The sports department of a regional authority runs leisure centres and lends equipment for guided walks. It wants a powered exoskeleton for the knees, for people whose legs tire on stairs, slopes and squats. In training, the same set must also resist the knee. It is bought by tender as a premium product: fit, safety and repair count for more than price, but the price is compared.

Staff fit a set over sports clothes in a few minutes. The wearer keeps ordinary shoes and carries their own weight. A flat battery or a fault must leave both knees free to move. One blow on a stop, found without looking, must shut both knees off until someone resets it. Staff change the battery without tools. Sets are used indoors and on dry paths, and wiped clean between wearers. Worn pads and straps must be replaceable.

The maker is a small builder of orthopaedic and mechatronic devices. It assembles by hand, buys in most machined parts, and can pay for six injection moulds at most.

| Item | Target or limit |
|---|---|
| Sets a year | 200 |
| Torque at each knee | 18 N m lasting, 39 N m peak |
| Knee speed | 640°/s |
| Knee bend | 0 to 115° |
| Running time | 1.1 h at a mean draw of 40 W |
| Mass, complete | 5 kg at most |
| Standing out from the side of the knee | 65 mm at most |
| Gaps that close behind the knee | 25 mm left at full bend (ISO 13854) |
| Warm parts towards the skin | 43 °C at most |
| Resistance with power off | 6 N m at most |
| Waist | 760 to 900 mm |
| Leg, first size | Upper thigh 150 × 170 mm, thigh above the knee 125 mm, shin 90 tapering to 50 mm |
| Existing chargers | For 37 V packs, set to 41 V, plug 5.5 × 2.1 mm |

# The design

## What 39 N m does to a leg

The knee torque has to enter soft limbs as pairs of forces, so long levers matter more than strong cuffs. On the thigh I place a band 117 mm above the knee and a cuff at 247 mm. They take 39 / 0.130 = 300 N each. On the shin, a shell bears at its upper rim and at an ankle strap, about 156 mm apart: 39 / 0.156 = 250 N each. These forces reverse when the drive changes from straightening to bending, so every cuff also needs a strap round the other side of the leg.

## A drive within 65 mm

| Option | At the brief's limits | Verdict |
|---|---|---|
| Flat strain wave reducer and frameless motor on the knee | 56 mm from knee pad to outer face | Chosen |
| One planetary stage, 10:1 | Motor needs 39 / (10 × 0.9) = 4.3 N m. A motor like the chosen one, 1.5 N m from a 10 mm stack, grows to 29 mm, and the drum to about 75 mm | Too thick |
| Motors at the waist, pull cables to the knee | 39 N m on a 90 mm pulley is 867 N; at a friction of 0.1, 180° of bends lose 27% | Heavy sheaths, poor torque control |

The reducer's flexspline is fixed and its circular spline drives the shank, so the ratio is 51. Knee speed is 107 rpm, and motor speed 5,440 rpm. At 75% efficiency, the motor's 0.6 N m gives 23 N m lasting. The driver's limit of 16 A, at 0.067 N m/A, gives 41 N m. The reducer's repeated peak is 39 N m, so the reducer sets the limit. Its own crossed roller bearing carries the shank; the rotor runs in a 6801 and a 688.

The price of this ratio is drag: about 5 N m without power, and some 0.13 kg m² of reflected inertia, both still to be measured. There is no brake, because a fault must leave the knee free. A shorted driver would brake it all the same, so switches must open two of the motor's three leads; their rating, their gate supply and their room on the board have to be worked out.

## Holding the drives up

Each leg unit weighs about 2.3 kg, or 23 N.

| Option | Consequence |
|---|---|
| 25 mm strap from a belt | Follows the hip every way; chosen |
| Rigid hip frame | A 6 × 40 × 250 mm aluminium bar alone adds 170 g a side, before its joints |
| Frame down to the shoe | Needs an ankle joint and special shoes |

The strap ends at a swivelling plate on the thigh bar. It is set for standing and goes slack in a squat, when the cuffs alone hold the unit. Below the knee, a free hinge gives the shin ±10° sideways. Its 6 mm pin passes the knee torque on through bushes 31 mm apart: 1,250 N each, or 23 MPa on 6 × 9 mm.

## Ending the bend without trapping a finger

I allow 130°. At that bend a straight thigh bar would close on the shank bar to within a few millimetres. The bar's neck is therefore cranked 22 mm forward, and the housing is scooped out behind, so a 25 mm finger still fits.

A lug on the thigh bar runs in a groove of the shank bar and meets metal at 0° and 130°. At peak torque the shoulder bears 39 / 0.044 = 890 N on 2.3 × 4.5 mm, or 86 MPa. A rubber buffer starts 7° earlier. At 90 Shore A it would push back with 3.5 N m, and with the reducer's drag of about 5 N m pass the limit of 6 N m. I take 60 Shore A, with a modulus of about 3.6 MPa instead of 21: 3.5 × 3.6 / 21 = 0.6 N m. Over 7°, or 0.122 rad, it absorbs 0.6 × 0.122 / 2 = 0.037 J; the rotor has 0.032 J at 40°/s, and 8 J at full speed. The driver therefore brakes to 40°/s first; if it fails, metal takes the hit and the reducer has to be inspected. Whether lug, shoulder and reducer bear those 8 J has to be worked out before release.

## Sensing torque with no wire across the knee

The thigh bar's first window leaves two webs, 9 mm wide and 6 mm thick. They see 39,000 × 17 / 17,600 = 38 MPa. Four gauges in the window form two bridges, which separate moment from cross force, so the torque reading does not depend on where the thigh bears. The housing is screwed on beyond the window and cannot stiffen it. The output encoder's head also sits on the thigh bar, so nothing electrical crosses the joint.

## Pieces and processes

| Pieces | Material | Process and what it asks |
|---|---|---|
| Thigh bars, shank bar, hinge link | 7075-T6 | Milled; inside corners suit a cutter |
| Motor housing, end plate | 6061-T6 | Turned, then milled; bearing seat and fit in one chucking |
| Rotor shaft | 7075-T6 | Turned; not magnetic, so the encoder magnet's field stays whole |
| Thigh band 5 mm, upper cuffs 4 mm | 6061-T6 | Laser-cut and rolled; the band's edges are milled 1 mm thinner |
| Band bracket, 5 mm | 7075-T6 | Laser-cut, bent to R25 across the grain; tight for 7075-T6, so trial bends come first |
| Shin bracket, 5 mm | 6061-T6 | Laser-cut, bent to R16 |
| Slot plates, 1 mm | 7075-T6 | Laser-cut, edges rounded, rolled to fit the shin shell |
| Shin shells, 4.5 mm | PA6-GF30 | Moulded, with slides for the strap slots |
| Knee cover | PC-ABS | Moulded; one shape for both legs |
| Battery box and back | PC-ABS V0 | Moulded; flame-retardant |
| Thigh housings and covers, hip box and lid, cable holder | PA12 | Sintered; no tools |
| Pads and linings | Foam with closed cells, bare or faced with coated knit; spacer fabric, coated on both faces | Cut or heat-pressed; the spacer fabric's edges are pressed shut or bound |
| Straps | Webbing, on the legs coated with polyurethane | Cut hot, sewn |

The shin shells, knee cover, battery box and back take five moulds. Moulding the handed thigh housings and covers would add four and break the limit of six. The shells need moulding: I estimate 68 MPa at the seat's corner, above what sintered PA12 bears. The band bracket is of 7075 because I estimate 319 MPa at its holes when the knee is driven into bending, above the 240 MPa of 6061. Both estimates need a load test. The load also repeats, and 7075-T6 bears only about 160 MPa reversed over a long life, so the fatigue of both pieces must be worked out first.

## Power, heat and the stop

At 18 N m and full speed, each knee draws 201 / 0.75 / 37 = 7.3 A before the losses in motor and driver. Losses of 4% there take both together past the pack's lasting 15 A, but a bend at that speed is over in 130 / 640 = 0.2 s, and the pack gives 35 A for moments. The battery's plugs bear only 30 A, and the drivers let through 2 × 16 = 32 A, so the controller caps their sum at 30 A, at some cost in speed; this needs a test. The pack is 37 V and 55 Wh. It is charged to 41 V, which leaves room for energy from the knees. What it cannot take goes to a 12 Ω resistor on each thigh bar: 42² / 12 = 147 W, for moments only.

Motor, reducer, driver and resistor all heat the thigh bar. A thermistor beside the resistor lowers driving and braking torque before 43 °C, and 4 mm foam lines the metal on the leg's side.

The stop's 14 mm head stands 6.5 mm proud, while the other buttons are sunk. It latches, and is pulled to reset. One contact opens the motor supply; the other shuts both bridges off directly, without a controller.

A 6 mm cable runs down each hip, cut for standing, and bows out in a squat. The bow could catch on a handrail, which misses the need for safety: an elastic loop from the belt must hold it against the hip, and the loop's place, length and pull have to be worked out and tried in a squat. The left one passes through a holder on the belt.

## Building and servicing

Motor, reducer and thigh bar go together first, then the shank, cuffs and electronics. The belt is sewn complete before any box is screwed on. Its lining goes in after them, over the screws, and peels off for renewal. Two latches free the battery box, and the pack unplugs. Leg straps are threaded through slots and sewn, so a worn one is cut off and a new one sewn in.

## Check against the brief

| Target | Verdict |
|---|---|
| 200 sets a year, six moulds | Moulds met: five; the hours of assembly for 200 sets are still to be worked out |
| 18 and 39 N m | Drive met by calculation, with no margin in the reducer at the peak; cuffs, shells and lasting heat to be tested |
| 640°/s | To be tested on a nearly empty pack; the motor's own voltage is about 31 V. What the windings need on top has to be worked out; if the pack gives less, they need fewer turns |
| 0 to 115° | Met: 0 to 130°; the last 7° to straight push against a buffer, with up to about 0.6 N m |
| 1.1 h | To be tested: 55 Wh × 0.8 / 40 W = 1.1 h |
| 5 kg | Missed: the budget was 4.7 kg, but the pieces add up to about 5.3 kg; 0.3 kg, and what the coatings of pads and straps, the lead switches and the cable loops add, must come off bars, cuffs and housings, whose strength has to be worked out anew, as has the thigh bars' heat |
| 65 mm | To be tested: the unit is 56 mm thick, but the cuffs hold it about 9 mm off a knee as wide as the thigh above it, which makes 65 mm |
| 25 mm finger gap | Met at 130° for bars, housing and shin bracket; missed there between thigh and calf straps, where the thigh strap's pad touches the calf strap. They must sit further apart; moving the stop to 115° alone would leave only 24 mm |
| 43 °C | To be tested; the driver limits it, but its thermistor sits 196 mm from the knee. If the knee runs hotter, it needs a limit of its own |
| 6 N m with power off | To be tested: about 5 N m of drag expected, and 5 + 0.6 = 5.6 N m in the last 7° to straight, where the buffer adds its push. If the drag measures over 5.4 N m, the buffer must be softer still |
| Waist 760 to 900 mm | Met: about 740 to 940 mm |
| Leg sizes | Met for this size only: the pads leave 152 × 172, 124, and 88 tapering to 53 mm; the shells do not adjust in length |
| Chargers, tool-free battery change | Met for plug and voltage, 5.5 × 2.1 mm and 41 V, and for the change, with two latches and a plug; the buyer must be asked for the chargers' current, as the pack is charged at 1.5 A |
| One-blow stop | Met in the circuit; to be tested on a wearer |
| Knees free after a fault; resistance in training | Missed for now with a shorted driver; the rest to be tested |
| Fitting in a few minutes, wiping clean | Fitting to be tested, and with it the buckles' grip on coated webbing; wiping clean met on pads, linings and leg straps: bare spacer fabric and webbing would soak up sweat, so their faces are coated, and breathe less. Waist strap and hangers are still bare: missed there until they are coated too |
| Ordinary shoes | Met: nothing reaches the foot |
| Worn pads and straps | Met, but as workshop jobs: most pads are bonded, and leg straps are sewn |
| Price | Not costed; this must be done before the tender |

Other weak spots: the vented housings are not made for rain or washing down. The shin shell's calf slot alone is estimated at 55 MPa, where the meeting melt fronts bear 66 MPa, and a margin of 1.2 is too thin for a pull that repeats. A 1 mm plate of 7075 is therefore bonded round the slot, on the shell's outside, where the mould stays as it is. With moduli of 71 and 9.5 GPa, it takes 71 / (71 + 9.5 × 4.5) = 62% of the load; the shell keeps 21 MPa, a margin of 3. With its bond, the slot is still the first place to test.

Not yet in the model that follows:

- Holding up its release: lead switches, cable loops, the wider gap between thigh and calf straps, coated waist strap and hangers.
- Holding it up as well: lighter bars, cuffs and housings.

design.py (build123d, millimetres) builds the pieces and their assembly, and ends with product, the parts list, where each made piece names the folder of its shop programs. Its other words: bodies: what moves as one, the first standing still; joins: how the copies of a body hold; joints: a tree, each at 0 in the pose drawn; stops: copies that meet at the end of a range; couples: gears, screws, belts and cables; cables: drawn only; order: each copy with the way it comes from, and how far; show: about six seconds of the product at work; stands: false if it is held, hung or bolted down; mounted: what a wall, door or bench holds; bends: pressed aside as the other moves; yearly: how many are made in a year; spec: the ratings, loads, sizes and flows of such a product; drives: what moves each axis; unit: two parts of one bought reducer or screw. Part 1 of 4:

FILE: design.py
"""Powered knee exoskeleton: two leg units with strain wave drives, hung from a belt with battery and controller."""

import functools
import math
from collections import namedtuple

from build123d import *


# ---- Pose. A leg's frame stands on the knee axis: X up the thigh, Z outward, Y forward on the left leg.
Leg = namedtuple("Leg", "name number hand knee_at yaw roll pitch bend")
LEFT = Leg("left", 1, 1, (399, -129, 252.4), 23, 26, 47, 73)
RIGHT = Leg("right", 2, -1, (-350, -116, 262.4), 28, 16, 56, 77)
LEGS = (LEFT, RIGHT)
BELT_AT, BELT_PITCH, BELT_ROLL = (-4, 0, 563.9), 20, 2
HIP_RANGE, KNEE_RANGE, ALIGN_RANGE = 90, 130, 10
RATED_TORQUE, PEAK_TORQUE, KNEE_SPEED = 18, 39, 640  # N m and degrees a second at each knee

# ---- Holes and walls
CLEAR = {2.5: 2.9, 3: 3.4, 4: 4.5, 5: 5.5}
COUNTERSINK = {4: 9, 5: 11.2}  # ISO 10642
SINK_D, SINK_DEPTH = 6, 3.2  # counterbore for an M3 cap screw
INSERT_LENGTH, INSERT_HOLE_DEPTH = 4, 5
WALL, DRAFT, PIN_DRAFT, BOSS_D = 2, 1, 0.6, 7
LEAD_IN = 0.4
FINGER_ROOM = 25  # ISO 13854: what closes behind the knee leaves so much at full bend

# ---- Reducer: flat strain wave unit, size 20, ratio 50
REDUCER_D, REDUCER_Z0, REDUCER_Z1 = 90, 6, 25
FLANGE_CIRCLE, OUTPUT_CIRCLE, REDUCER_BOLTS = 84, 62, 12
OUTPUT_D, OUTPUT_BORE = 70, 52
RING_PILOT_D, HOUSING_PILOT_D = 74, 72
RATIO = 51  # flexspline fixed, circular spline as the output
WAVE_Z0, WAVE_Z1, WAVE_BORE = 10, 18, 10
KEY_W, KEY_LENGTH, KEY_DEPTH, KEY_Z = 3, 6, 1.8, 14.2  # DIN 6885 A

# ---- Frameless motor and its housing
STATOR_D, STATOR_BORE, STACK_Z0, STACK_Z1, WINDING = 69, 43, 30, 40, 3
ROTOR_D, ROTOR_BORE, ROTOR_Z0, ROTOR_Z1 = 42, 30, 29, 41
FRONT_BEARING, FRONT_BEARING_Z = (12, 21, 5), 20  # 6801
REAR_BEARING, REAR_BEARING_Z = (8, 16, 5), 37  # 688
SPRING_ROOM, K5 = 0.8, 0.003  # the journals stand so much over the bearings' bores, a side
MOTOR_D, MOTOR_Z1, MOTOR_FLANGE_Z1 = 80, 44.5, 31
MOTOR_CIRCLE, MOTOR_BOLTS, MOTOR_THREAD_DEPTH = 74.5, 6, 7
LEAD_NOTCH_W, LEAD_NOTCH_Z = 22, 40
END_PLATE_Z1, PLUG_SLOT_W, PLUG_SLOT_X, PLUG_SLOT_R = 46.5, 12, 12, 2.5
END_PLATE_BOSS_D, END_PLATE_WEB_Z, SPIGOT_BORE, SPIGOT_Z = 22, 43.5, 66, 40.5  # a ring spigot reaches past the winding into the housing's bore
MAGNET_D, MAGNET_T, MAGNET_SEAT_D = 6, 2.5, 6.05  # magnetised across; the shaft is aluminium, so that the whole field reaches the encoder
ENCODER_BOARD, ENCODER_BOARD_X, ENCODER_HOLE_Y = (30, 34, 1), 6, 13.5
SHAFT_Z0, SHAFT_Z1, SHAFT_THREAD_DEPTH = 10.5, 44.5, 9
HUB_Z0, HUB_Z1, HUB_HOLE_D, HUB_CIRCLE, HUB_HOLES = 27.5, 36, 5, 21.5, 6
# Turned outlines as (radius, z, chamfer), each from the bottom up
HOUSING_OUTSIDE = [(13.5, 18.5, 0.5), (13.5, 23.5), (HOUSING_PILOT_D / 2 - 0.01, 23.5, LEAD_IN), (HOUSING_PILOT_D / 2 - 0.01, REDUCER_Z1),
                   (REDUCER_D / 2, REDUCER_Z1, 0.3), (REDUCER_D / 2, MOTOR_FLANGE_Z1, 0.3), (MOTOR_D / 2, MOTOR_FLANGE_Z1), (MOTOR_D / 2, MOTOR_Z1, 0.3)]
HOUSING_INSIDE = [(9, 18.5), (9, FRONT_BEARING_Z), (FRONT_BEARING[1] / 2 - 0.005, FRONT_BEARING_Z), (FRONT_BEARING[1] / 2 - 0.005, 26.5, LEAD_IN), (33, 26.5),
                  (33, STACK_Z0), (STATOR_D / 2 + 0.02, STACK_Z0), (STATOR_D / 2 + 0.02, MOTOR_Z1, LEAD_IN)]
END_PLATE_OUTSIDE = [(END_PLATE_BOSS_D / 2, REAR_BEARING_Z, 0.5), (END_PLATE_BOSS_D / 2, SPIGOT_Z), (STATOR_D / 2 - 0.01, SPIGOT_Z, 0.3), (STATOR_D / 2 - 0.01, MOTOR_Z1),
                     (MOTOR_D / 2, MOTOR_Z1, 0.3), (MOTOR_D / 2, END_PLATE_Z1)]
END_PLATE_INSIDE = [(REAR_BEARING[1] / 2 + 0.015, REAR_BEARING_Z, LEAD_IN), (REAR_BEARING[1] / 2 + 0.015, REAR_BEARING_Z + REAR_BEARING[2] + SPRING_ROOM),
                    (6, REAR_BEARING_Z + REAR_BEARING[2] + SPRING_ROOM), (6, MOTOR_Z1), (9.5, MOTOR_Z1), (9.5, END_PLATE_Z1)]
SHAFT_OUTSIDE = [(WAVE_BORE / 2 - 0.01, SHAFT_Z0, LEAD_IN), (WAVE_BORE / 2 - 0.01, WAVE_Z1), (FRONT_BEARING[0] / 2 + K5, WAVE_Z1, 0.3), (FRONT_BEARING[0] / 2 + K5, REDUCER_Z1),
                 (7.2, REDUCER_Z1), (7.2, HUB_Z0), (16.5, HUB_Z0, 0.3), (16.5, ROTOR_Z0), (ROTOR_BORE / 2 - 0.02, ROTOR_Z0), (ROTOR_BORE / 2 - 0.02, HUB_Z1, LEAD_IN),
                 (5.2, HUB_Z1), (5.2, REAR_BEARING_Z), (REAR_BEARING[0] / 2 + K5, REAR_BEARING_Z), (REAR_BEARING[0] / 2 + K5, SHAFT_Z1, 0.3)]

# ---- Knee drum
DRUM_D, DRUM_Z1 = 96, 52
COVER_SIDE = [(DRUM_D / 2, 13.3), (47.9, 21), (47.5, 21.4), (47.4, 28), (47, 28.4), (46.9, 34), (44.5, 37.5), (43.5, 49.5), (41.5, DRUM_Z1)]  # its ribs as steps
COVER_OUTSIDE = [*COVER_SIDE, (17, DRUM_Z1), (16, DRUM_Z1 - 0.6), (0, DRUM_Z1 - 0.6)]
COVER_INSIDE = [(0, 49.6), (40.6, 49.6), (41.6, 48.6), (42.5, 36.6), (45.1, 33.1), (45.8, 13.3)]
COVER_SEAT_Z = 49
WINDOW_Z0, WINDOW_Z1 = 38.5, 44.5  # the motor's plug passes through
COVER_VENT, COVER_VENT_R, COVER_VENT_PITCH, COVER_VENTS = (12, 2.5), 33, 17, 5  # three fans of slots let air over the motor's end plate

# ---- Thigh bar and shank bar
BAR_T, THIGH_BAR_Z0, THIGH_BAR_Z1 = 6, 7, 13
THIGH_BAR_W, THIGH_BAR_TOP_W, THIGH_BAR_WAIST_X, THIGH_BAR_END = 40, 26, 220, 300
# The thigh bar's neck is cranked forward, so that its rear edge and the shank bar's never close on a finger
NECK_Y, NECK_W, NECK_REAR_END, NECK_FRONT_END, CRANK_LENGTH = 22, 34, 90, 100, 22
BLEND_R, ROOT_R = 14, 5.5  # the bars' blends, and the smaller ones where their rear edges meet the discs
BAR_WINDOWS, BAR_WINDOW_R = ((58, 86, NECK_Y, 16), (142, 172, 0, 22)), 5  # from x, to x, y and width
# The first window's two webs carry all the load. A bridge at each of two stations tells the cross force from the moment, and so gives the torque about the knee
GAUGE, GAUGE_X, GAUGE_Y, GAUGE_PITCH = (7, 4.5, 1), sum(BAR_WINDOWS[0][:2]) / 2, BAR_WINDOWS[0][3] / 2, 11
KNEE_RING, KNEE_HEAD, KNEE_HEAD_R, READ_GAP = (73.2, 5.5), (10, 12, 3.5), 2.5, 0.4  # the ring lies against the shank bar, the head against its pocket's end
HEAD_POCKET, HEAD_POCKET_Z, HEAD_ANGLE = (KNEE_RING[0] / 2 + READ_GAP + KNEE_HEAD[0], KNEE_HEAD[1] + 0.1), 8.2, 30  # reach and width; it lies in the neck, between two screws
LEAD_WAY, LEAD_SLOT_X, LEAD_SLOT = (62, 6), 66, (22, 8)
# The knee's stops: a lug of the thigh bar runs in a groove of the shank bar, and meets a metal shoulder at straight and at full bend. Radii are (inner, outer)
STOP_LUG, STOP_LUG_H, STOP_LUG_ANGLE = (37.3, 45.3), 5.5, 10
STOP_GROOVE, STOP_GROOVE_DEPTH, STOP_SHOULDER_R, STOP_RELIEF_D = (35.2, 45.8), 4.8, 43, 3  # each shoulder bears 890 N, 86 MPa, at the peak torque
# Inside each shoulder the groove runs on as the channel of a buffer of 60 Shore A, which the lug squeezes by a sixth, with 0.6 N m, before metal meets metal
BUFFER, BUFFER_T, BUFFER_ANGLE, BUFFER_LEAD = (35.6, 42.6), 4, 44, 7
WIPER_BORE, WIPER_T = 92, 1.2  # felt, which shuts the gap between the bars
# Foam lines all metal that warms up on the leg's side, and shuts the gauges' window
KNEE_PAD_D, BAR_PAD_X, UPPER_BAR_PAD_X, BRACKET_PAD_Y, LINING_T = 90, (49, 97), (137, 207), (-20, 36), 4
SHANK_BAR_W, SHANK_PILOT_H = 42, 1.2
SHANK_POCKET_D, SHANK_POCKET_Z = 44, 3
O_RING, O_GROOVE_W, O_GROOVE_DEPTH = (53, 1), 1.5, 0.8
HINGE_X, KNUCKLE = -68, 12
STOP_REACH = 17  # from the pin to the ends of the link's nose and of the lugs' tails, whose flat slopes are the hinge's stops
FORK_X, FORK_W, FORK_R = -58, 22.2, 2.5
KNUCKLE_X0, KNUCKLE_X1 = HINGE_X - STOP_REACH, FORK_X - FORK_R
LINK_W, LINK_END, LINK_R, LINK_EYE = 20, -121, 2.5, 7.5  # LINK_EYE: from the pin to the shoulder under the nose
PIN_D, PIN_LENGTH, PIN_M6, PIN_HOLE = 6, 40, 0.01, 5.98  # ISO 8734; its oversize, and the reamer that gives it a press fit
BUSH_D, BUSH_LENGTH, BUSH_FLANGE = 8, 9, (12, 1)

# ---- Thigh housing: rows of (x, rear y, front y, outer z)
HOUSING_ROWS = [(28, -23, 30, 47), (46, -22, 33, 47), (74, -22, 66, 46), (166, -22, 63, 44), (230, -21, 28, 41), (238, -15, 21, 38)]  # 25 clear of the shin bracket at full bend
HOUSING_FRONT_R, HOUSING_REAR_R, HOUSING_SPLIT_Z, HOUSING_LEAN = 11, 5, 31, 1.5
PANEL = [(58, -16), (58, 20), (82, 38), (170, 37), (220, 14), (220, -15), (166, -16)]
PANEL_H = 1
RIDGE_SEAMS, RIDGE_SEAM_W, RIDGE_Z, RIDGE_DEPTH = (98, 140), 1.2, 29.5, 0.8
RIDGE_POCKETS = [(50, 60, 12, 14, 1), (79, 89, 18, 18, 4.5), (150, 174, 20, 12, 2)]  # from x, to x, the widths there, and the corners' radius
HOUSING_VENT, HOUSING_VENT_X, HOUSING_VENT_Z, HOUSING_VENT_PITCH, HOUSING_VENTS = (7, 2), (114, 202), 25, 4.5, 6  # in the rear wall, at bridge and brake resistor
LID_SCREWS, LID_HOLE_DEPTH = [(66, -4), (92, 44), (170, 44), (222, -13), (222, 16)], 8
LID_PILOT, LID_PLAY = LID_SCREWS[2], 0.4  # this boss locates the cover; the other sockets and holes are so much wider, a side, for the scatter of sintering
HOUSING_SCREWS = [(94, 9), (94, 31), (211, -11), (211, 14)]  # all beyond the gauges, and uneven, so that a housing fits only its own leg's bar
DRIVER_BOARD, DRIVER_X, DRIVER_Y, DRIVER_Z = (112, 50, 1.6), 132, 7, 20
DRIVER_HOLES = [(x, y) for x in (-52, 52) for y in (-21, 21)]
MOTOR_PLUG_PITCH, POWER_PLUG_PITCH, BRAKE_PLUG_PITCH = 3.5, 5, 3.96  # AMASS MR30 and XT30, both 15 A lasting and 30 A peak; JST VH
DRIVER_ENCODER_PLUGS, DRIVER_GAUGE_PLUG, DRIVER_CAPACITOR_PADS = [(18.5, 20.5), (32, 20.5)], (-41.5, 20.5), (32, -0.8)
DRIVER_THERMISTOR_PLUG, DRIVER_BAR_PLUG = (-41.5, -20.5), (3.5, -21.4)  # for the thermistors of winding and thigh bar
DRIVER_POWER_Y, DRIVER_BRAKE_Y, DRIVER_SIGNAL_PLUG = 5.5, -10, (44, 17)
HEAT_BLOCK, HEAT_BLOCK_X, HEAT_BLOCK_R = (28, 42, 6), 114, 2  # under the bridge; a filler that cures in place takes up the gap to the board
BRAKE_RESISTOR, BRAKE_RESISTOR_X, BRAKE_SCREW_X = (21, 16, 5), 196, 191  # TO-247, bedded in thermal paste on the thigh bar
BAR_THERMISTOR, BAR_THERMISTOR_AT = (8, 4, 3), (BRAKE_RESISTOR_X, -12.5)  # beside it, on the bar's hottest spot
CAPACITOR, CAPACITOR_AT = (18, 40), (100, 50, 26)
CABLE_D, LEAD_D, CABLE_Z = 6, 7, 25  # the legs' cables, and the battery's lead
RELIEF_HOLE, RELIEF_FLANGE, RELIEF_LENGTH, GROMMET_LENGTH, RELIEF_DROP, NOTCH_LEAN = 10, 15, 16, 3, 8, 4  # RELIEF_DROP: from a box's rim to the cable
ELBOW_Z, ELBOW_LENGTH = 7, 12  # the battery's lead enters the hip box from below, through an elbow

# ---- Cuffs. Angles go round the limb from its outer side (0) over the front (90).
WEB_W, WEB_T = 25, 1.5
SLOT, MOULDED_SLOT, SLOT_R, SLOT_BAR = (WEB_W + 2, 5), (WEB_W + 2, 4), 1, 5  # a strap's slot, and the bar between it and the edge
PAD_W, PAD_T = 76, 6
REAR_PAD_W, REAR_PAD_ARC, ANKLE_PAD_W, ANKLE_PAD_ARC, STIFFENER = 40, (205, 278), 60, (195, 345), (54, 1.5)  # inside the straps, behind the leg
BRACKET_T, SHIN_BRACKET_R, BRACKET_CORNER, BAND_BRACKET_REAR, SHIN_BRACKET_REAR = 5, 16, 6, -34, -24
SLOT_FROM_END, BRACKET_NOSE, BRACKET_SPREAD = SLOT_BAR + SLOT[1] / 2, 10, 4
BAND_X, BAND_CENTRE, BAND_R, BAND_T, BAND_W, BAND_CORNER = 117, (17, -75), 68, 5, 48, 4
BAND_ARC, BAND_ENDS, BAND_RAISED = (49, 130), (27, 14), (34, 1)  # its curve, the straights for bracket and slot, and its raised strip
BAND_BRACKET_W, BAND_SCREW_PITCH = 38, 18
BAND_BRACKET_R = 5 * BRACKET_T  # this bracket bears the thigh strap's pull on the band's far end; it is of 7075-T6, which needs the wider bend
BAND_PAD_ARC = (8, 170)
CUFF_X, CUFF_TILT, CUFF_R, CUFF_T, CUFF_W, CUFF_CORNER = 247, 15, 82, 4, 66, 10
CUFF_FLAT, CUFF_ARC, CUFF_END, CUFF_SCREW_X = (-10, 10), (-104, 17), 20, (246, 268)
STRAP_BUCKLE, BUCKLE_BAR_D, BUCKLE_BAR_INSET = (46, 33, 8), 4, 3
BUCKLE_FROM_SHELL, UPPER_BUCKLE_AT, RING_AT = 44, 57, 143
SEWN_LAP, TAIL_ARC = 38, 85  # a sewn end, and how far a strap's free end lies back round the limb
RING_W, RING_D, RING_SIDE = 33, 4.5, 7
HANGER_X, HANGER_PLATE_T, HANGER_BAR_Y = 288, 1.5, 24
# The hanger plate swivels on a shoulder screw, DIN 923 M4 x 2, whose shoulder is drawn tight on the thigh bar. Sizes are (across, long)
PIVOT_THREAD, PIVOT_SHOULDER, PIVOT_HEAD, PIVOT_SLOT, PIVOT_HOLE = (4, 6), (5.5, 2), (8.5, 2.4), (1, 1.2), 5.7
HANGER_RING_SIDE, BOW_EYE, BOW_EYE_R = 11, 10.5, 3.6  # the straight sides of its D-ring; from the centre of the bow to the hanger's eye, which slides round it
SHIN_X, SHIN_Z, SHIN_SEAT, SHIN_SEAT_R, SHIN_BRACKET_W, SHIN_SCREW_PITCH = -100, -60, 54, 58.5, 42, 20
SEAT, SEAT_SLOPE = (48, 25), 32  # the shell's seat for its bracket; its sides slope enough to leave the mould
ANCHOR_BOSS_D, ANCHOR_HOLE_D, ANCHOR_FLANGE = 10, 10.2, (42, 20, 3)  # bonded through the seat from inside, so that the screws clamp metal on metal
# Shin shell, in a frame whose Z points through its crest: rows of (x, height of the shin's centre, the shin's radius, height of the rim's bead)
SHELL_MIDDLE, SHELL_T, SHELL_GAP, SHELL_CREST = 81, 4.5, 0.8, 4  # the wall, and the room under it at the sides and at the crest
SHELL_ROWS = [(-40, 15, 48, -1), (-63, 15, 48, -1), (-68, 14.6, 48.1, 2), (-74, 14.2, 48.2, 2), (-79, 13.8, 48.3, 0), (-120, 10, 47, 0), (-200, 2, 37, 0), (-254, -3, 30, 0), (-276, -5, 27, 0)]
SHELL_EDGE = [(-62, 36), (-100, 30), (-160, 18), (-215, 11), (-254, 10)]  # (x, height) of both side edges
FACET = [(-121, 70), (-121, 12), (-135, -4), (-156, -7), (-222, 1), (-213, 24), (-213, 70)]  # the sunk facet, as (x, y)
BROW, BROW_H, PATCH_R = [(-67, -14), (-67, 32), (-86, 26), (-86, -6)], 1.6, 7  # the rim's bead is deeper in the middle
LINER_T, LINER_X, LINER_TILT, LINER_EDGE = 4, (-54, -250), 5.5, 6
CALF_STRAP_X, ANKLE_STRAP_X = SHIN_X, -233
CALF_SLOT, CALF_SLOT_R, CALF_SLOT_BAR = (WEB_W + 4, MOULDED_SLOT[1]), 1.9, 9  # round ends and a wide bar, since the shell's edge slants toward this slot
SLOT_PLATE_T, SLOT_PLATE = 1, [(-81.5, 34.4), (-81.5, 52), (-118.5, 52), (-118.5, 27.8)]  # bonded round the same slot; its corners are (x, height)

# ---- Belt. Its frame has X to the wearer's left, Y to the rear and Z up.
BELT_W, BELT_GAP = 76, 110
BELT_FACETS = [(0, 104), (61, 126), (115, 131), (180, 108)]  # (angle from the front, distance of the outside)
BELT_CORNERS = (35, 60, 45)
# From the outside in, and sewn through: webbing that runs all round and takes the pull, a pad, and a stiffener that keeps the belt from rolling
BELT_PAD_T, BELT_STIFFENER, BINDING = 3, (64, 1), (6, 0.6)  # width and thickness of the stiffener, and of the tape on each face of the pad's edge
BELT_T = WEB_T + BELT_PAD_T + BELT_STIFFENER[1]
BELT_SCREW_PITCH, BELT_BOSS_D, BELT_HOLE_D, BACKING, BELT_LINING_T = 42, 9, 9.5, (14, 2.5), 6  # the lining covers the backing plates and their sunk screws
WAIST_WEB_W, WAIST_WEB_Y, BUCKLE = 38, -8, (56, 46, 10)
TAIL_LENGTH, FOLD_X, FOLD_R = 124, 28, 1.5 * WEB_T  # the strap's ends fold over and hang down; they let the belt out from 740 round to 940
HANGER_RING_Y, LOOP_NOTCH_W = -50, WEB_W + 1  # each hanger's loop lies square in a notch of the pad, box-stitched over the webbing's whole width
BATTERY_BOX, BATTERY_BOX_X, BATTERY_BOX_Y, BATTERY_BOX_R = (124, 85, 37), 4, -6, 6
# The pack lies unbonded between ribs. A foam liner round it and a foam pad over it, each squeezed by a quarter, keep it still and let it swell
PACK, PACK_AT, PACK_ROOM, PACK_PAD, PACK_LINER, RIB_T, RIB_H = (104, 57, 28), (2, -5.5), 1.5, (60, 30, 6), (9, 2), 1.6, 10
PACK_PLUG, PACK_PLUG_X, PACK_SOCKET_DEPTH = (14, 6, 12), -36, 4  # AMASS XT30 (2+2)
# A latch at each end holds the box on its back. Pressed in through their windows, they free it, and the pack is changed without a tool
LATCH_Y, LATCH_W, LATCH_T, LATCH_TAPER, LATCH_BARB, LATCH_Z, LATCH_TOP, LATCH_WINDOW = -5, 14, 1.9, 3, 0.75, 18, 28, (16, 12)
KEY_PANEL, KEY_PANEL_R, KEY_PANEL_AT, KEY_PANEL_PLAY = (62, 13, 1.5), 3, (18, 33), 0.8
KEY_X, KEY_PITCH, KEY_D, STOP_KEY_X, STOP_KEY_D = -5, 13, 7, 41, 9  # the stop button is larger, and stands apart
KEY_RECESS, KEY_FLOOR, BUTTON_LENGTH = 4, 1.8, 12  # the keys' caps lie below the box's face
STOP_HEAD, STOP_STROKE, STOP_NUT = (14, 4), 2.5, (11, 2)  # the stop's head stands clear of that face, for a palm to strike, and is pulled to reset
BUTTON_Z = BATTERY_BOX[2] - KEY_RECESS + KEY_PANEL[2]
HIP_BOX_LENGTH, HIP_BOX_X, HIP_LID_W, HIP_LID_SLOPE, HIP_LID_EDGE, HIP_BOX_DEPTH, HIP_BOX_R = 110, -12, 66, 43, (24, 10), 26, 4
HIP_LID_SCREWS = [(x, y) for x in (-50.5, 50.5) for y in (-28.5, 24)]
SOUND_HOLE_D, SOUND_HOLE_PITCH, SOUND_HOLES_AT = 2, 3.5, (-14, -9)  # for the buzzer, in the rear end
MAIN_BOARD, MAIN_BOARD_AT = (92, 52, 1.6), (0, -2, -17)
MAIN_HOLES = [(x, y) for x in (-42, 42) for y in (-22, 22)]
# The mouths of the main board's power plugs, each with 22 or more of room before it, and its upright signal plugs
BATTERY_PLUG, LEG_PLUGS, KEY_PLUG, LEG_SIGNAL_PLUGS = (28, 6), [(-28.5, 12), (12.5, -17)], (35.5, -5.5), [(-41.2, 0.5), (20, -5.5)]
HOLDER, HOLDER_Y, HOLDER_WAY_Y = (54, 46, 22), 24, 13


# ======== Helpers

def polar(radius, degrees):
    return Vector(radius, 0).rotate(Axis.Z, degrees)


def round_limb(centre, radius, degrees):
    """The point (y, z) at that angle round a limb."""
    return (centre[0] + radius * math.sin(math.radians(degrees)), centre[1] + radius * math.cos(math.radians(degrees)))


def on_limb(centre, radius, degrees, x=0):
    """The plane that touches a limb there: X along the limb, Z outward."""
    return Plane((x, *round_limb(centre, radius, degrees)), (1, 0, 0), (0, *round_limb((0, 0), 1, degrees)))


def chamfered(points):
    """A turned outline with its chamfers drawn; a chamfer at either end leads into the end face."""
    out = []
    for k, (r, z, *size) in enumerate(points):
        here = Vector(r, z)
        if not size:
            out.append(here)
            continue
        for n in (k - 1, k + 1):
            other = Vector(*points[n][:2]) if 0 <= n < len(points) else None
            out.append(here + (other - here).normalized() * size[0] if other else here)
    return [(round(p.X, 4), round(p.Y, 4)) for p in out]


def lathe_outline(points, inward):
    """The same with the end chamfers opened toward the metal: inward is -1 for an outside, 1 for a bore."""
    line = chamfered(points)
    for end in (0, -1):
        if len(points[end]) > 2:
            line[end] = (line[end][0] + inward * points[end][2], line[end][1])
    return line


def section(points):
    """A half section to revolve about Z."""
    with BuildSketch(Plane.XZ) as sketch:
        with BuildLine():
            Polyline(*points, close=True)
        make_face()
    return sketch.sketch


def turned_section(outside, inside=None):
    inside = lathe_outline(inside, 1) if inside else [(0, outside[0][1]), (0, outside[-1][1])]
    return section(lathe_outline(outside, -1) + inside[::-1])


def tube_section(bore, outside, z0, z1, edge=0):
    if edge:
        return turned_section(*([(d / 2, z0, edge), (d / 2, z1, edge)] for d in (outside, bore)))
    return section([(bore / 2, z0), (outside / 2, z0), (outside / 2, z1), (bore / 2, z1)])


UP, DOWN = (Align.CENTER, Align.CENTER, Align.MIN), (Align.CENTER, Align.CENTER, Align.MAX)
ALONG_X, FLIP = (0, 90, 0), Rot(180, 0, 0)
Run = namedtuple("Run", "start end heading radius turn")  # a straight, and the arc that follows it


def wrap(*stations):
    """The middle line of a strip from a point, round circles (u, v, radius; positive turns left), to a point."""
    circles = [(Vector(s[0], s[1]), s[2] if len(s) > 2 else 0) for s in stations]
    lines = []
    for (a, ra), (b, rb) in zip(circles, circles[1:]):
        heading = math.degrees(math.atan2((b - a).Y, (b - a).X) - math.asin((rb - ra) / (b - a).length))
        lines.append((a - polar(ra, heading + 90), b - polar(rb, heading + 90), heading, rb))
    turns = [math.copysign((math.copysign(1, a[3]) * (b[2] - a[2])) % 360, a[3]) for a, b in zip(lines, lines[1:])]
    return [Run(*line, turn) for line, turn in zip(lines, [*turns, 0])]


def sewn_back(eye, toward, share=0.85):
    """Where a strap that starts round the circle eye, and runs on toward the next circle, is sewn back on that share of its straight."""
    run = wrap(eye, toward)[0]
    end = run.start + polar(min(SEWN_LAP, share * run_length(run)), run.heading) + polar(math.copysign(WEB_T + 0.2, eye[2]), run.heading + 90)
    return (end.X, end.Y)


def reverse(*circles):
    return [(u, v, -r) for u, v, r in circles[::-1]]


def strap(*circles, share=0.85):
    """A strap with a sewn eye round the first and the last circle."""
    return wrap(sewn_back(*circles[:2], share), *circles, sewn_back(*reverse(*circles[-2:]), share))


def strip_section(runs, thickness):
    """The edge view of a strip, on the plane across X."""
    with BuildSketch(Plane.YZ) as sketch:
        with BuildLine():
            for side in (thickness / 2, -thickness / 2):
                for run in runs:
                    shift = polar(side, run.heading + 90)
                    Line(run.start + shift, run.end + shift)
                    if run.turn:
                        centre = run.end + polar(run.radius, run.heading + 90)
                        ThreePointArc(*(centre - polar(run.radius - side, run.heading + 90 + run.turn * f) for f in (0, 0.5, 1)))
            for point, run in ((runs[0].start, runs[0]), (runs[-1].end, runs[-1])):
                Line(*(point + polar(side, run.heading + 90) for side in (thickness / 2, -thickness / 2)))
        make_face()
    return sketch.sketch


def on_strip(run, distance):
    """The plane in a straight of a strip, so far from its start: X across the strip, Y along it."""
    point, normal = run.start + polar(distance, run.heading), polar(1, run.heading + 90)
    return Plane((0, point.X, point.Y), (1, 0, 0), (0, normal.X, normal.Y))


def run_length(run):
    return (run.end - run.start).length


def strip(runs, width, thickness):
    with BuildPart() as part:
        extrude(strip_section(runs, thickness), width / 2, both=True)
    return part.part


def sunk_holes(runs, thickness, holes):
    """Holes that are given as (straight, distance along it, x, screw, side), as the plane of the countersink's mouth and the screw."""
    return [(Plane(on_strip(runs[straight], along).location * Pos(x, 0, side * thickness / 2) * Rot(90 - 90 * side, 0, 0)), screw) for straight, along, x, screw, side in holes]


def slotted_strip(runs, width, thickness, corner, holes, slots):
    """A stiff strip with round corners and countersunk holes. Slots are (straight, distance along it)."""
    with BuildPart() as part:
        extrude(strip_section(runs, thickness), width / 2, both=True)
        fillet([e for e in part.edges() if abs(e.length - thickness) < 1e-4], corner)
        for plane, screw in sunk_holes(runs, thickness, holes):
            with Locations(plane):
                CounterSinkHole(CLEAR[screw] / 2, COUNTERSINK[screw] / 2, thickness + 1, 90)
        for straight, along in slots:
            with BuildSketch(on_strip(runs[straight], along)):
                RectangleRounded(*SLOT, SLOT_R)
            extrude(amount=thickness, both=True, mode=Mode.SUBTRACT)
    return part.part


def eye_radius(thickness, bar=SLOT_BAR):
    """Of the middle line of a strap that is pulled tight round a slot's bar."""
    return math.hypot(bar, thickness) / 2 + WEB_T / 2 - 0.6


def side_core(plane, size, inside, corner=SLOT_R):
    """What a mould's slide cuts from a wall: a window that opens outward from the plane."""
    with BuildPart() as part:
        with BuildSketch(plane.offset(-inside)):
            RectangleRounded(*size, corner)
        extrude(amount=60, taper=-DRAFT)
    return part.part


def notch_width(height):
    return RELIEF_HOLE + 2 * height * math.tan(math.radians(NOTCH_LEAN))


def cable_notch(wall, rise, grow=0.0):
    """The notch that a strain relief is laid in. The plane lies on the wall's outside, and the rim is so far along its Y."""
    half, mouth = RELIEF_HOLE / 2 + grow, notch_width(rise) / 2 + grow
    with BuildPart() as part:
        with BuildSketch(wall.offset(-WALL - 1)):
            Circle(half)
            Polygon((half, 0), (mouth, rise), (-mouth, rise), (-half, 0), align=None)
        extrude(amount=40 if grow else WALL + 2)
    return part.part


def tongue(wall, rise):
    """What the lid shuts that notch with."""
    with BuildPart() as part:
        for height, thickness in ((rise + 0.5, WALL - 0.3), (3.5, WALL - 0.5)):
            with BuildSketch(Plane(wall.from_local_coords((0, height, -WALL / 2)), wall.x_dir, -wall.y_dir)):
                Rectangle(notch_width(height) - 0.4, thickness)
        loft(ruled=True)
        with Locations(wall):
            Cylinder(RELIEF_HOLE / 2, 3 * WALL, mode=Mode.SUBTRACT)
    return part.part


def boss(d, height):
    """A drafted boss that ends on z = 0."""
    return Solid.make_cone(d / 2 + height * math.tan(math.radians(DRAFT)), d / 2, height, Plane((0, 0, -height)))


def cored(depth, d=4):
    """The hole for an insert, drafted for its core pin; its mouth is on z = 0."""
    return Solid.make_cone(d / 2 - depth * math.tan(math.radians(PIN_DRAFT)), d / 2, depth, Plane((0, 0, -depth)))


def mirrored(make):
    with BuildPart() as part:
        add(make())
        mirror(about=Plane.XZ, mode=Mode.REPLACE)
    return part.part


# ======== Knee actuator

def make_motor_housing():
    with BuildPart() as part:
        revolve(turned_section(HOUSING_OUTSIDE, HOUSING_INSIDE), Axis.Z)
        with Locations((0, 0, REDUCER_Z1)), PolarLocations(FLANGE_CIRCLE / 2, REDUCER_BOLTS, 15):
            Cylinder(1.5, MOTOR_FLANGE_Z1 - REDUCER_Z1, align=UP, mode=Mode.SUBTRACT)
        with Locations((0, 0, MOTOR_Z1)), PolarLocations(MOTOR_CIRCLE / 2, MOTOR_BOLTS, 30):
            Cylinder(1.25, MOTOR_THREAD_DEPTH, align=DOWN, mode=Mode.SUBTRACT)
        with Locations((MOTOR_CIRCLE / 2, 0, LEAD_NOTCH_Z)):
            Box(14, LEAD_NOTCH_W, 10, align=UP, mode=Mode.SUBTRACT)
    return part.part


def make_end_plate():
    with BuildPart() as part:
        revolve(turned_section(END_PLATE_OUTSIDE, END_PLATE_INSIDE), Axis.Z)
        revolve(tube_section(END_PLATE_BOSS_D, SPIGOT_BORE, SPIGOT_Z, END_PLATE_WEB_Z), Axis.Z, mode=Mode.SUBTRACT)
        with Locations((SPIGOT_BORE / 2, 0, END_PLATE_WEB_Z)):
            Box(14, LEAD_NOTCH_W, 10, align=DOWN, mode=Mode.SUBTRACT)
        with Locations((0, 0, END_PLATE_Z1)):
            with PolarLocations(MOTOR_CIRCLE / 2, MOTOR_BOLTS, 30):
                Hole(CLEAR[2.5] / 2)
            with Locations((0, ENCODER_HOLE_Y), (0, -ENCODER_HOLE_Y)):
                Hole(1.25)
        with BuildSketch(Plane.XY.offset(END_PLATE_Z1)):
            with Locations((PLUG_SLOT_X, 0)):
                RectangleRounded(MOTOR_D, PLUG_SLOT_W, PLUG_SLOT_R, align=(Align.MIN, Align.CENTER))
        extrude(amount=-4, mode=Mode.SUBTRACT)
    return part.part


KEY_PLANE = Plane((WAVE_BORE / 2 - KEY_DEPTH, 0, KEY_Z), (0, 0, 1), (1, 0, 0))


def make_rotor_shaft():
    with BuildPart() as part:
        revolve(turned_section(SHAFT_OUTSIDE), Axis.Z)
        with Locations((0, 0, SHAFT_Z0)):
            Cylinder(2, SHAFT_THREAD_DEPTH, align=UP, mode=Mode.SUBTRACT)
        with Locations((0, 0, SHAFT_Z1)):
            Hole(MAGNET_SEAT_D / 2, MAGNET_T)
        with Locations((0, 0, HUB_Z1)), PolarLocations(HUB_CIRCLE / 2, HUB_HOLES):
            Hole(HUB_HOLE_D / 2)
        with BuildSketch(KEY_PLANE):
            SlotOverall(KEY_LENGTH, KEY_W)
        extrude(amount=KEY_W, mode=Mode.SUBTRACT)
    return part.part


def make_key():
    with BuildPart() as part:
        with BuildSketch(KEY_PLANE):
            SlotOverall(KEY_LENGTH, KEY_W + 0.02)  # tight in its P9 seat
        extrude(amount=KEY_W)
    return part.part


def make_stator():
    with BuildPart() as part:
        revolve(tube_section(STATOR_BORE + 2, STATOR_D - 4, STACK_Z0 - WINDING, STACK_Z1 + WINDING), Axis.Z)
        fillet(part.edges().filter_by(GeomType.CIRCLE), 2)
        revolve(tube_section(STATOR_BORE, STATOR_D, STACK_Z0, STACK_Z1, 0.3), Axis.Z)
    return part.part


def make_rotor():
    with BuildPart() as part:
        revolve(tube_section(ROTOR_BORE, ROTOR_D, ROTOR_Z0, ROTOR_Z1, 0.3), Axis.Z)
    return part.part


def make_flexspline():
    """The reducer's fixed part: the crossed roller bearing's outer ring, with the diaphragm and the flexible cup; teeth and rollers are left out"""
    race = OUTPUT_D / 2 + 0.05
    with BuildPart() as part:
        revolve(section([(race, THIGH_BAR_Z1 - 1), (RING_PILOT_D / 2 - 0.01, THIGH_BAR_Z1 - 1), (RING_PILOT_D / 2 - 0.01, THIGH_BAR_Z1), (REDUCER_D / 2, THIGH_BAR_Z1),
                         (REDUCER_D / 2, REDUCER_Z1), (HOUSING_PILOT_D / 2 + 0.3, REDUCER_Z1), (HOUSING_PILOT_D / 2, REDUCER_Z1 - 0.3), (HOUSING_PILOT_D / 2, 23), (25.3, 23), (25.3, 8), (25.9, 8), (25.9, 22.4),
                         (race, 22.4), (race, 19.05), (race + 3, 19.05), (race + 3, 14.95), (race, 14.95)]), Axis.Z)
        with Locations((0, 0, REDUCER_Z1)), PolarLocations(FLANGE_CIRCLE / 2, REDUCER_BOLTS, 15):
            Hole(CLEAR[3] / 2)
    return part.part


def make_circular_spline():
    """The reducer's output: circular spline and the crossed roller bearing's inner ring."""
    race = OUTPUT_D / 2
    with BuildPart() as part:
        revolve(section([(OUTPUT_BORE / 2, REDUCER_Z0), (race, REDUCER_Z0), (race, 15), (race + 3, 15), (race + 3, 19), (race, 19), (race, 21.5), (28, 21.5),
                         (28, 14), (OUTPUT_BORE / 2, 14)]), Axis.Z)
        with Locations((0, 0, REDUCER_Z0)), PolarLocations(OUTPUT_CIRCLE / 2, REDUCER_BOLTS, 15):
            Cylinder(1.5, 7, align=UP, mode=Mode.SUBTRACT)
    return part.part


def make_wave_generator():
    with BuildPart() as part:
        revolve(section([(WAVE_BORE / 2, WAVE_Z0), (9, WAVE_Z0), (9, 8), (25.25, 8), (25.25, 14), (11, 14), (11, WAVE_Z1), (WAVE_BORE / 2 + 0.3, WAVE_Z1),
                         (WAVE_BORE / 2, WAVE_Z1 - 0.3)]), Axis.Z)
        with Locations((WAVE_BORE / 2, 0, WAVE_Z0)):
            Box(2.8, KEY_W + 0.04, WAVE_Z1 - WAVE_Z0, align=UP, mode=Mode.SUBTRACT)
    return part.part


def make_ring(bore, outside, width, edge=0):
    with BuildPart() as part:
        revolve(tube_section(bore, outside, 0, width, edge), Axis.Z)
    return part.part


def make_bearing_rings(bore, outside, width):
    split = bore + (outside - bore) * 0.32
    return make_ring(bore, split, width, 0.25), make_ring(split + 0.1, outside, width, 0.25)


def make_disc(d, height):
    with BuildPart() as part:
        Cylinder(d / 2, height, align=UP)
    return part.part


def make_block(length, width, height, corner=1):
    with BuildPart() as part:
        with BuildSketch():
            RectangleRounded(length, width, corner)
        extrude(amount=height)
    return part.part


def make_brake_resistor():
    with BuildPart() as part:
        add(make_block(*BRAKE_RESISTOR))
        with Locations((BRAKE_SCREW_X - BRAKE_RESISTOR_X, 0, BRAKE_RESISTOR[2])):
            Hole(CLEAR[3] / 2)
    return part.part


def make_heat_block():
    return make_block(*HEAT_BLOCK, HEAT_BLOCK_R)


def make_o_ring():
    with BuildPart() as part:
        with BuildSketch(Plane.XZ):
            with Locations((sum(O_RING) / 2, 0)):
                Circle(O_RING[1] / 2)
        revolve(axis=Axis.Z)
    return part.part


def make_board(size, holes, hole_d):
    with BuildPart() as part:
        with BuildSketch():
            RectangleRounded(*size[:2], 3)
            with Locations(*holes):
                Circle(hole_d / 2, mode=Mode.SUBTRACT)
        extrude(amount=size[2])
    return part.part


ENCODER_HOLES = [(-ENCODER_BOARD_X, y) for y in (-ENCODER_HOLE_Y, ENCODER_HOLE_Y)]


def make_encoder_board():
    return make_board(ENCODER_BOARD, ENCODER_HOLES, 2.7)


def make_driver_board():
    return make_board(DRIVER_BOARD, DRIVER_HOLES, 3.2)


def make_main_board():
    return make_board(MAIN_BOARD, MAIN_HOLES, 3.2)


COVER_WINDOW = Plane((COVER_SIDE[-2][0], 0, (WINDOW_Z0 + WINDOW_Z1) / 2), (0, 1, 0), (1, 0, 0))


def cover_window():
    return side_core(COVER_WINDOW, (LEAD_NOTCH_W, WINDOW_Z1 - WINDOW_Z0), 4.5)


def closed_knee_cover():
    with BuildPart() as part:
        revolve(section(COVER_OUTSIDE + COVER_INSIDE), Axis.Z)
        with PolarLocations(MOTOR_CIRCLE / 2, MOTOR_BOLTS // 2, 90):
            with Locations((0, 0, END_PLATE_Z1)):
                Cone(4.8, 5, 4, align=UP)
            with Locations((0, 0, DRUM_Z1)):
                CounterBoreHole(CLEAR[2.5] / 2, 2.7, DRUM_Z1 - COVER_SEAT_Z, 8)
        with BuildSketch(Plane.XY.offset(DRUM_Z1)):
            with PolarLocations(0, MOTOR_BOLTS // 2, 30), PolarLocations(COVER_VENT_R, COVER_VENTS, -COVER_VENT_PITCH * (COVER_VENTS // 2), COVER_VENT_PITCH * COVER_VENTS):
                SlotOverall(*COVER_VENT)
        extrude(amount=-2 * WALL, mode=Mode.SUBTRACT)
    return part.part


def make_knee_cover():
    with BuildPart() as part:
        add(closed_knee_cover())
        add(cover_window(), mode=Mode.SUBTRACT)
    return part.part


# ======== Bars and alignment hinge

BAND_SCREWS = [(BAND_X + side * (BAND_SCREW_PITCH + BRACKET_SPREAD) / 2, 0) for side in (-1, 1)]
CUFF_SCREWS = [(x, 0) for x in CUFF_SCREW_X]
LINK_SCREWS = [(SHIN_X + side * (SHIN_SCREW_PITCH + BRACKET_SPREAD) / 2, 0) for side in (-1, 1)]
GAUGE_STATIONS = (GAUGE_X - GAUGE_PITCH / 2, GAUGE_X + GAUGE_PITCH / 2)
STOP_GROOVE_END = (KNEE_RANGE + STOP_LUG_ANGLE) / 2
CHANNEL_END = STOP_GROOVE_END - BUFFER_LEAD + BUFFER_ANGLE
STOP_RELIEFS = [polar(STOP_LUG[1], side * STOP_GROOVE_END) + polar(STOP_RELIEF_D / 2, side * (STOP_GROOVE_END - 90)) for side in (-1, 1)]  # the cutter runs out here, and leaves the shoulders flat
STOP_SLOPE = math.tan(math.radians(ALIGN_RANGE))
TAIL_START = HINGE_X - KNUCKLE / 2 * math.tan(math.radians(ALIGN_RANGE / 2))  # where the lugs' tails begin to fall


def stop_sector(radii, middle, angle, corner=0):
    with BuildSketch() as sketch:
        with BuildLine():
            arcs = [CenterArc((0, 0), radius, middle - angle / 2, angle) for radius in radii]
            for end in (0, 1):
                Line(*(arc @ end for arc in arcs))
        make_face()
        if corner:
            fillet(sketch.vertices(), corner)
    return sketch.sketch


def stop_lug_outline(hand=1):
    return stop_sector(STOP_LUG, hand * KNEE_RANGE / 2, STOP_LUG_ANGLE)


def stop_groove_outline():
    with BuildSketch() as sketch:
        add(stop_sector((STOP_GROOVE[0], STOP_SHOULDER_R), 0, 2 * CHANNEL_END, 1.6))
        add(stop_sector((STOP_LUG[0], STOP_GROOVE[1]), 0, 2 * STOP_GROOVE_END))
    return sketch.sketch


def thigh_bar_outline(hand=1):
    top, rear, front = THIGH_BAR_END - THIGH_BAR_TOP_W / 2, NECK_Y - NECK_W / 2, NECK_Y + NECK_W / 2
    upper = [(THIGH_BAR_WAIST_X, THIGH_BAR_W / 2), (CUFF_X, THIGH_BAR_TOP_W / 2), (top, THIGH_BAR_TOP_W / 2)]
    with BuildSketch() as sketch:
        Circle(DRUM_D / 2)
        Polygon((0, rear), (NECK_REAR_END, rear), (NECK_REAR_END + CRANK_LENGTH, -THIGH_BAR_W / 2), *((x, -y) for x, y in upper),
                *upper[::-1], (NECK_FRONT_END + CRANK_LENGTH, THIGH_BAR_W / 2), (NECK_FRONT_END, front), (0, front), align=None)
        with Locations((top, 0)):
            Circle(THIGH_BAR_TOP_W / 2)
        root, *blends = sketch.vertices().filter_by_position(Axis.X, 1, CUFF_X + 1).filter_by(lambda v: abs(v.Y) > 1).sort_by_distance((DRUM_D / 2, rear))
        fillet(blends, BLEND_R)
        fillet(sketch.vertices().sort_by_distance(root)[0], ROOT_R)
        if hand < 0:
            mirror(about=Plane.XZ, mode=Mode.REPLACE)
    return sketch.sketch


def head_pocket_outline(hand=1):
    bore = RING_PILOT_D / 2
    with BuildSketch() as sketch:
        for place, start, (reach, width) in ((Rot(0, 0, hand * HEAD_ANGLE), bore - 8, HEAD_POCKET), (Pos(0, hand * NECK_Y), bore, LEAD_WAY)):
            with Locations(place * Pos(start, 0)):
                RectangleRounded(reach - start, width, KNEE_HEAD_R, align=(Align.MIN, Align.CENTER))
    return sketch.sketch


@functools.cache
def make_left_thigh_bar():
    with BuildPart() as part:
        extrude(thigh_bar_outline().moved(Pos(Z=THIGH_BAR_Z0)), BAR_T)
        extrude(stop_lug_outline().moved(Pos(Z=THIGH_BAR_Z0)), STOP_LUG_H, dir=(0, 0, -1))
        with Locations((0, 0, THIGH_BAR_Z1)):
            CounterSinkHole(RING_PILOT_D / 2, RING_PILOT_D / 2 + 0.3, counter_sink_angle=90)
            with Locations(*HOUSING_SCREWS, (BRAKE_SCREW_X, 0)):
                Hole(1.5)
            with Locations(*BAND_SCREWS):
                Hole(2.5)
            with Locations(*CUFF_SCREWS, (HANGER_X, 0)):
                Hole(2)
        with Locations(Plane((0, 0, THIGH_BAR_Z0), (1, 0, 0), (0, 0, -1))), PolarLocations(FLANGE_CIRCLE / 2, REDUCER_BOLTS, 15):
            CounterBoreHole(CLEAR[3] / 2, SINK_D / 2, SINK_DEPTH)
        with BuildSketch(Plane.XY.offset(THIGH_BAR_Z0)):
            for x0, x1, y, width in BAR_WINDOWS:
                with Locations(((x0 + x1) / 2, y)):
                    RectangleRounded(x1 - x0, width, BAR_WINDOW_R)
        extrude(amount=BAR_T, mode=Mode.SUBTRACT)
        extrude(head_pocket_outline().moved(Pos(Z=HEAD_POCKET_Z)), BAR_T, mode=Mode.SUBTRACT)
    return part.part


def make_right_thigh_bar():
    return mirrored(make_left_thigh_bar)


def shank_bar_outline():
    with BuildSketch() as sketch:
        Circle(DRUM_D / 2)
        Rectangle(-KNUCKLE_X0, SHANK_BAR_W, align=(Align.MAX, Align.CENTER))
        fillet(sketch.vertices().filter_by_position(Axis.X, -DRUM_D / 2, -1).filter_by(lambda v: abs(v.Y) > 1), ROOT_R)
        with Locations((FORK_X, 0)):
            RectangleRounded(3 * STOP_REACH, FORK_W, FORK_R, align=(Align.MAX, Align.CENTER), mode=Mode.SUBTRACT)
        fillet(sketch.vertices().group_by(Axis.X)[0], 1.5)
    return sketch.sketch

def make_shank_bar():
    with BuildPart() as part:
        extrude(shank_bar_outline(), KNUCKLE)
        with Locations((KNUCKLE_X1, 0, BAR_T)):
            Box(2 * DRUM_D, 2 * DRUM_D, KNUCKLE, align=(Align.MIN, Align.CENTER, Align.MIN), mode=Mode.SUBTRACT)
        revolve(turned_section([(OUTPUT_BORE / 2 - 0.01, BAR_T), (OUTPUT_BORE / 2 - 0.01, BAR_T + SHANK_PILOT_H, 0.3)]), Axis.Z)
        revolve(tube_section(0, SHANK_POCKET_D, SHANK_POCKET_Z, KNUCKLE), Axis.Z, mode=Mode.SUBTRACT)
        revolve(tube_section(sum(O_RING) - O_GROOVE_W, sum(O_RING) + O_GROOVE_W, BAR_T - O_GROOVE_DEPTH, BAR_T), Axis.Z, mode=Mode.SUBTRACT)
        extrude(stop_groove_outline().moved(Pos(Z=BAR_T)), STOP_GROOVE_DEPTH, dir=(0, 0, -1), mode=Mode.SUBTRACT)
        with Locations(*[(spot.X, spot.Y, BAR_T) for spot in STOP_RELIEFS]):
            Cylinder(STOP_RELIEF_D / 2, STOP_GROOVE_DEPTH, align=DOWN, mode=Mode.SUBTRACT)
        with BuildSketch(Plane.XZ):  # the shin bracket comes down flat on these slopes
            Polygon((TAIL_START, KNUCKLE), (KNUCKLE_X0, KNUCKLE), (KNUCKLE_X0, KNUCKLE - (TAIL_START - KNUCKLE_X0) * STOP_SLOPE), align=None)
        extrude(amount=SHANK_BAR_W, both=True, mode=Mode.SUBTRACT)
        with Locations(Plane((0, 0, 0), (1, 0, 0), (0, 0, -1))), PolarLocations(OUTPUT_CIRCLE / 2, REDUCER_BOLTS, 15):
            CounterBoreHole(CLEAR[3] / 2, SINK_D / 2, SINK_DEPTH)
        with Locations((HINGE_X, 0, KNUCKLE / 2)):
            Cylinder(BUSH_D / 2, SHANK_BAR_W, rotation=(90, 0, 0), mode=Mode.SUBTRACT)
    return part.part


def link_outline():
    """From the side, about the pin. The slope under its nose comes down flat on the shank bar."""
    half, tail = KNUCKLE / 2, LINK_END - HINGE_X
    with BuildSketch() as sketch:
        Polygon((tail, -half), (LINK_EYE, -half), (LINK_EYE, LINK_EYE * STOP_SLOPE), (STOP_REACH, STOP_REACH * STOP_SLOPE), (STOP_REACH, half), (tail, half), align=None)
        fillet(sketch.vertices().filter_by(lambda v: v.X < STOP_REACH - 1), LINK_R)
    return sketch.sketch


def make_hinge_link():
    with BuildPart() as part:
        extrude(link_outline().moved(Pos(HINGE_X, 0, KNUCKLE / 2) * Plane.XZ.location), LINK_W / 2, both=True)
        with Locations(*LINK_SCREWS):
            Cylinder(2.5, KNUCKLE, align=UP, mode=Mode.SUBTRACT)
        with Locations((HINGE_X, 0, KNUCKLE / 2)):
            Cylinder(PIN_HOLE / 2, LINK_W, rotation=(90, 0, 0), mode=Mode.SUBTRACT)
    return part.part


def make_hinge_pin():
    with BuildPart() as part:
        Cylinder((PIN_D + PIN_M6) / 2, PIN_LENGTH)
        chamfer(part.edges().filter_by(GeomType.CIRCLE), 0.6)
    return part.part


def make_bush():
    with BuildPart() as part:
        revolve(tube_section(PIN_D + 0.05, BUSH_D + 0.03, -BUSH_LENGTH, 0), Axis.Z)
        revolve(tube_section(PIN_D + 0.05, BUSH_FLANGE[0], 0, BUSH_FLANGE[1]), Axis.Z)
    return part.part


def buffer_outline():
    return stop_sector(BUFFER, 0, BUFFER_ANGLE, 1.5)


def make_stop_buffer():
    with BuildPart() as part:
        extrude(buffer_outline(), BUFFER_T, dir=(0, 0, 1))
    return part.part


def make_wiper():
    return make_ring(WIPER_BORE, DRUM_D, WIPER_T)


def make_knee_pad():
    return make_disc(KNEE_PAD_D, LINING_T)


def make_bar_pad():
    """Follows the thigh bar's neck; it is turned over for the right leg."""
    x0, x1 = BAR_PAD_X
    with BuildPart() as part:
        with BuildSketch():
            add(thigh_bar_outline())
            with Locations((x0, NECK_Y)):
                Rectangle(x1 - x0, 2 * NECK_W, align=(Align.MIN, Align.CENTER), mode=Mode.INTERSECT)
        extrude(amount=LINING_T, dir=(0, 0, 1))
    return part.part


def make_upper_bar_pad():
    return make_block(UPPER_BAR_PAD_X[1] - UPPER_BAR_PAD_X[0], THIGH_BAR_W, LINING_T)


def make_bracket_pad():
    return make_block(BAND_BRACKET_W, BRACKET_PAD_Y[1] - BRACKET_PAD_Y[0], LINING_T)


# ======== Thigh housing

def lean(z):
    """How far the thigh housing's walls lean in at z, from their widest line on the split."""
    return abs(z - HOUSING_SPLIT_Z) * math.tan(math.radians(HOUSING_LEAN))


@functools.cache
def housing_body(inset=0.0, raised=0.0):
    """The thigh housing's outer body, or the same so far inside it."""
    wires, end = [], HOUSING_ROWS[-1][0] - inset
    for k, (x, rear, front, outer) in enumerate(HOUSING_ROWS):
        near = [HOUSING_ROWS[n] for n in (max(k - 1, 0), k, min(k + 1, len(HOUSING_ROWS) - 1))]
        steep = max(abs(b[2] - a[2]) / (b[0] - a[0]) for a, b in zip(near, near[1:]) if a != b)
        y0, y1, z0, z1 = rear + inset, front - inset * math.hypot(1, steep), THIGH_BAR_Z1 + inset, outer - inset + raised
        with BuildSketch(Plane.YZ.offset(x - inset * (k == 0))) as sketch:
            Polygon((y0 + lean(z0), z0), (y1 - lean(z0), z0), (y1, HOUSING_SPLIT_Z), (y1 - lean(z1), z1), (y0 + lean(z1), z1), (y0, HOUSING_SPLIT_Z), align=None)
            for y, z, radius in ((y1, z0, HOUSING_FRONT_R), (y1, z1, min(HOUSING_FRONT_R, outer - HOUSING_SPLIT_Z - 1)), (y0, z0, HOUSING_REAR_R), (y0, z1, HOUSING_REAR_R)):
                fillet(sketch.vertices().sort_by_distance((y, z))[0], radius - inset)
        wires.append(sketch.sketch.face().outer_wire())
    with BuildPart() as part:
        add(Solid.make_loft(wires, ruled=True))
        with BuildSketch(Plane.XZ):
            Polygon((0, 0), (end - 0.1 - lean(0), 0), (end - 0.1, HOUSING_SPLIT_Z), (end - 0.1 - lean(60), 60), (0, 60), align=None)
        extrude(amount=100, both=True, mode=Mode.INTERSECT)
    return part.part


def slab(z0, z1):
    return Solid.make_box(400, 300, z1 - z0, Plane((-80, -150, z0)))


def drum(gap):
    """The knee cover's side, grown by gap."""
    with BuildPart() as part:
        revolve(section([(0, 0), (DRUM_D / 2 + 0.5 + gap, 0), *((r + gap, z + gap) for r, z in COVER_SIDE[5:-1]), (COVER_SIDE[-2][0] + gap - 1, 62), (0, 62)]), Axis.Z)
    return part.part


def finger_room(grow=0.0):
    """What the housing keeps clear round the shank bar's rear edge at full bend, from the drum outward"""
    radius, start = FINGER_ROOM + 0.4 + grow, math.sqrt((DRUM_D / 2) ** 2 - (SHANK_BAR_W / 2) ** 2)
    with BuildPart() as part:
        with BuildSketch(Plane.XZ):
            with BuildLine():
                Polyline((-start, -radius), (LINK_END, -radius), (LINK_END, 0), (radius - start, 0))
                CenterArc((-start, 0), radius, 0, -90)
            make_face()
        revolve(axis=Axis.X)
    return Rot(0, 0, KNEE_RANGE) * Pos(0, -SHANK_BAR_W / 2, KNUCKLE) * part.part


HOUSING_CABLE = Plane((HOUSING_ROWS[-1][0], 0, CABLE_Z), (0, 1, 0), (1, 0, 0))


@functools.cache
def housing_skin():
    """Tub and cover as one hollow body, with the outer panel and the ridge's seams and pockets."""
    with BuildPart() as marks:
        with Locations(*[(x, HOUSING_ROWS[2][2], RIDGE_Z) for x in RIDGE_SEAMS]):
            Box(RIDGE_SEAM_W, 24, 50)
        for x0, x1, w0, w1, corner in RIDGE_POCKETS:
            with BuildSketch(Plane.XZ.offset(-HOUSING_ROWS[0][2])):
                Polygon((x0, RIDGE_Z - w0 / 2), (x1, RIDGE_Z - w1 / 2), (x1, RIDGE_Z + w1 / 2), (x0, RIDGE_Z + w0 / 2), align=None)
                fillet(vertices(), corner)
            extrude(amount=-50)
        add(housing_body(RIDGE_DEPTH), mode=Mode.SUBTRACT)
    with BuildPart() as panel:
        with BuildSketch(Plane.XY.offset(HOUSING_SPLIT_Z + 4)):
            Polygon(*PANEL[::-1], align=None)
        extrude(amount=20, taper=3)
        add(housing_body(0.4, PANEL_H + 0.4), mode=Mode.INTERSECT)
    with BuildPart() as part:
        add(housing_body())
        add(panel.part)
        add(housing_body(WALL) - finger_room(WALL), mode=Mode.SUBTRACT)
        add(drum(0.3), mode=Mode.SUBTRACT)
        add(marks.part, mode=Mode.SUBTRACT)
    return part.part


BOSS_TOP = HOUSING_SPLIT_Z + 1  # the tub's bosses stand in sockets of the cover
LID_SEAT_Z = BOSS_TOP + 2.5
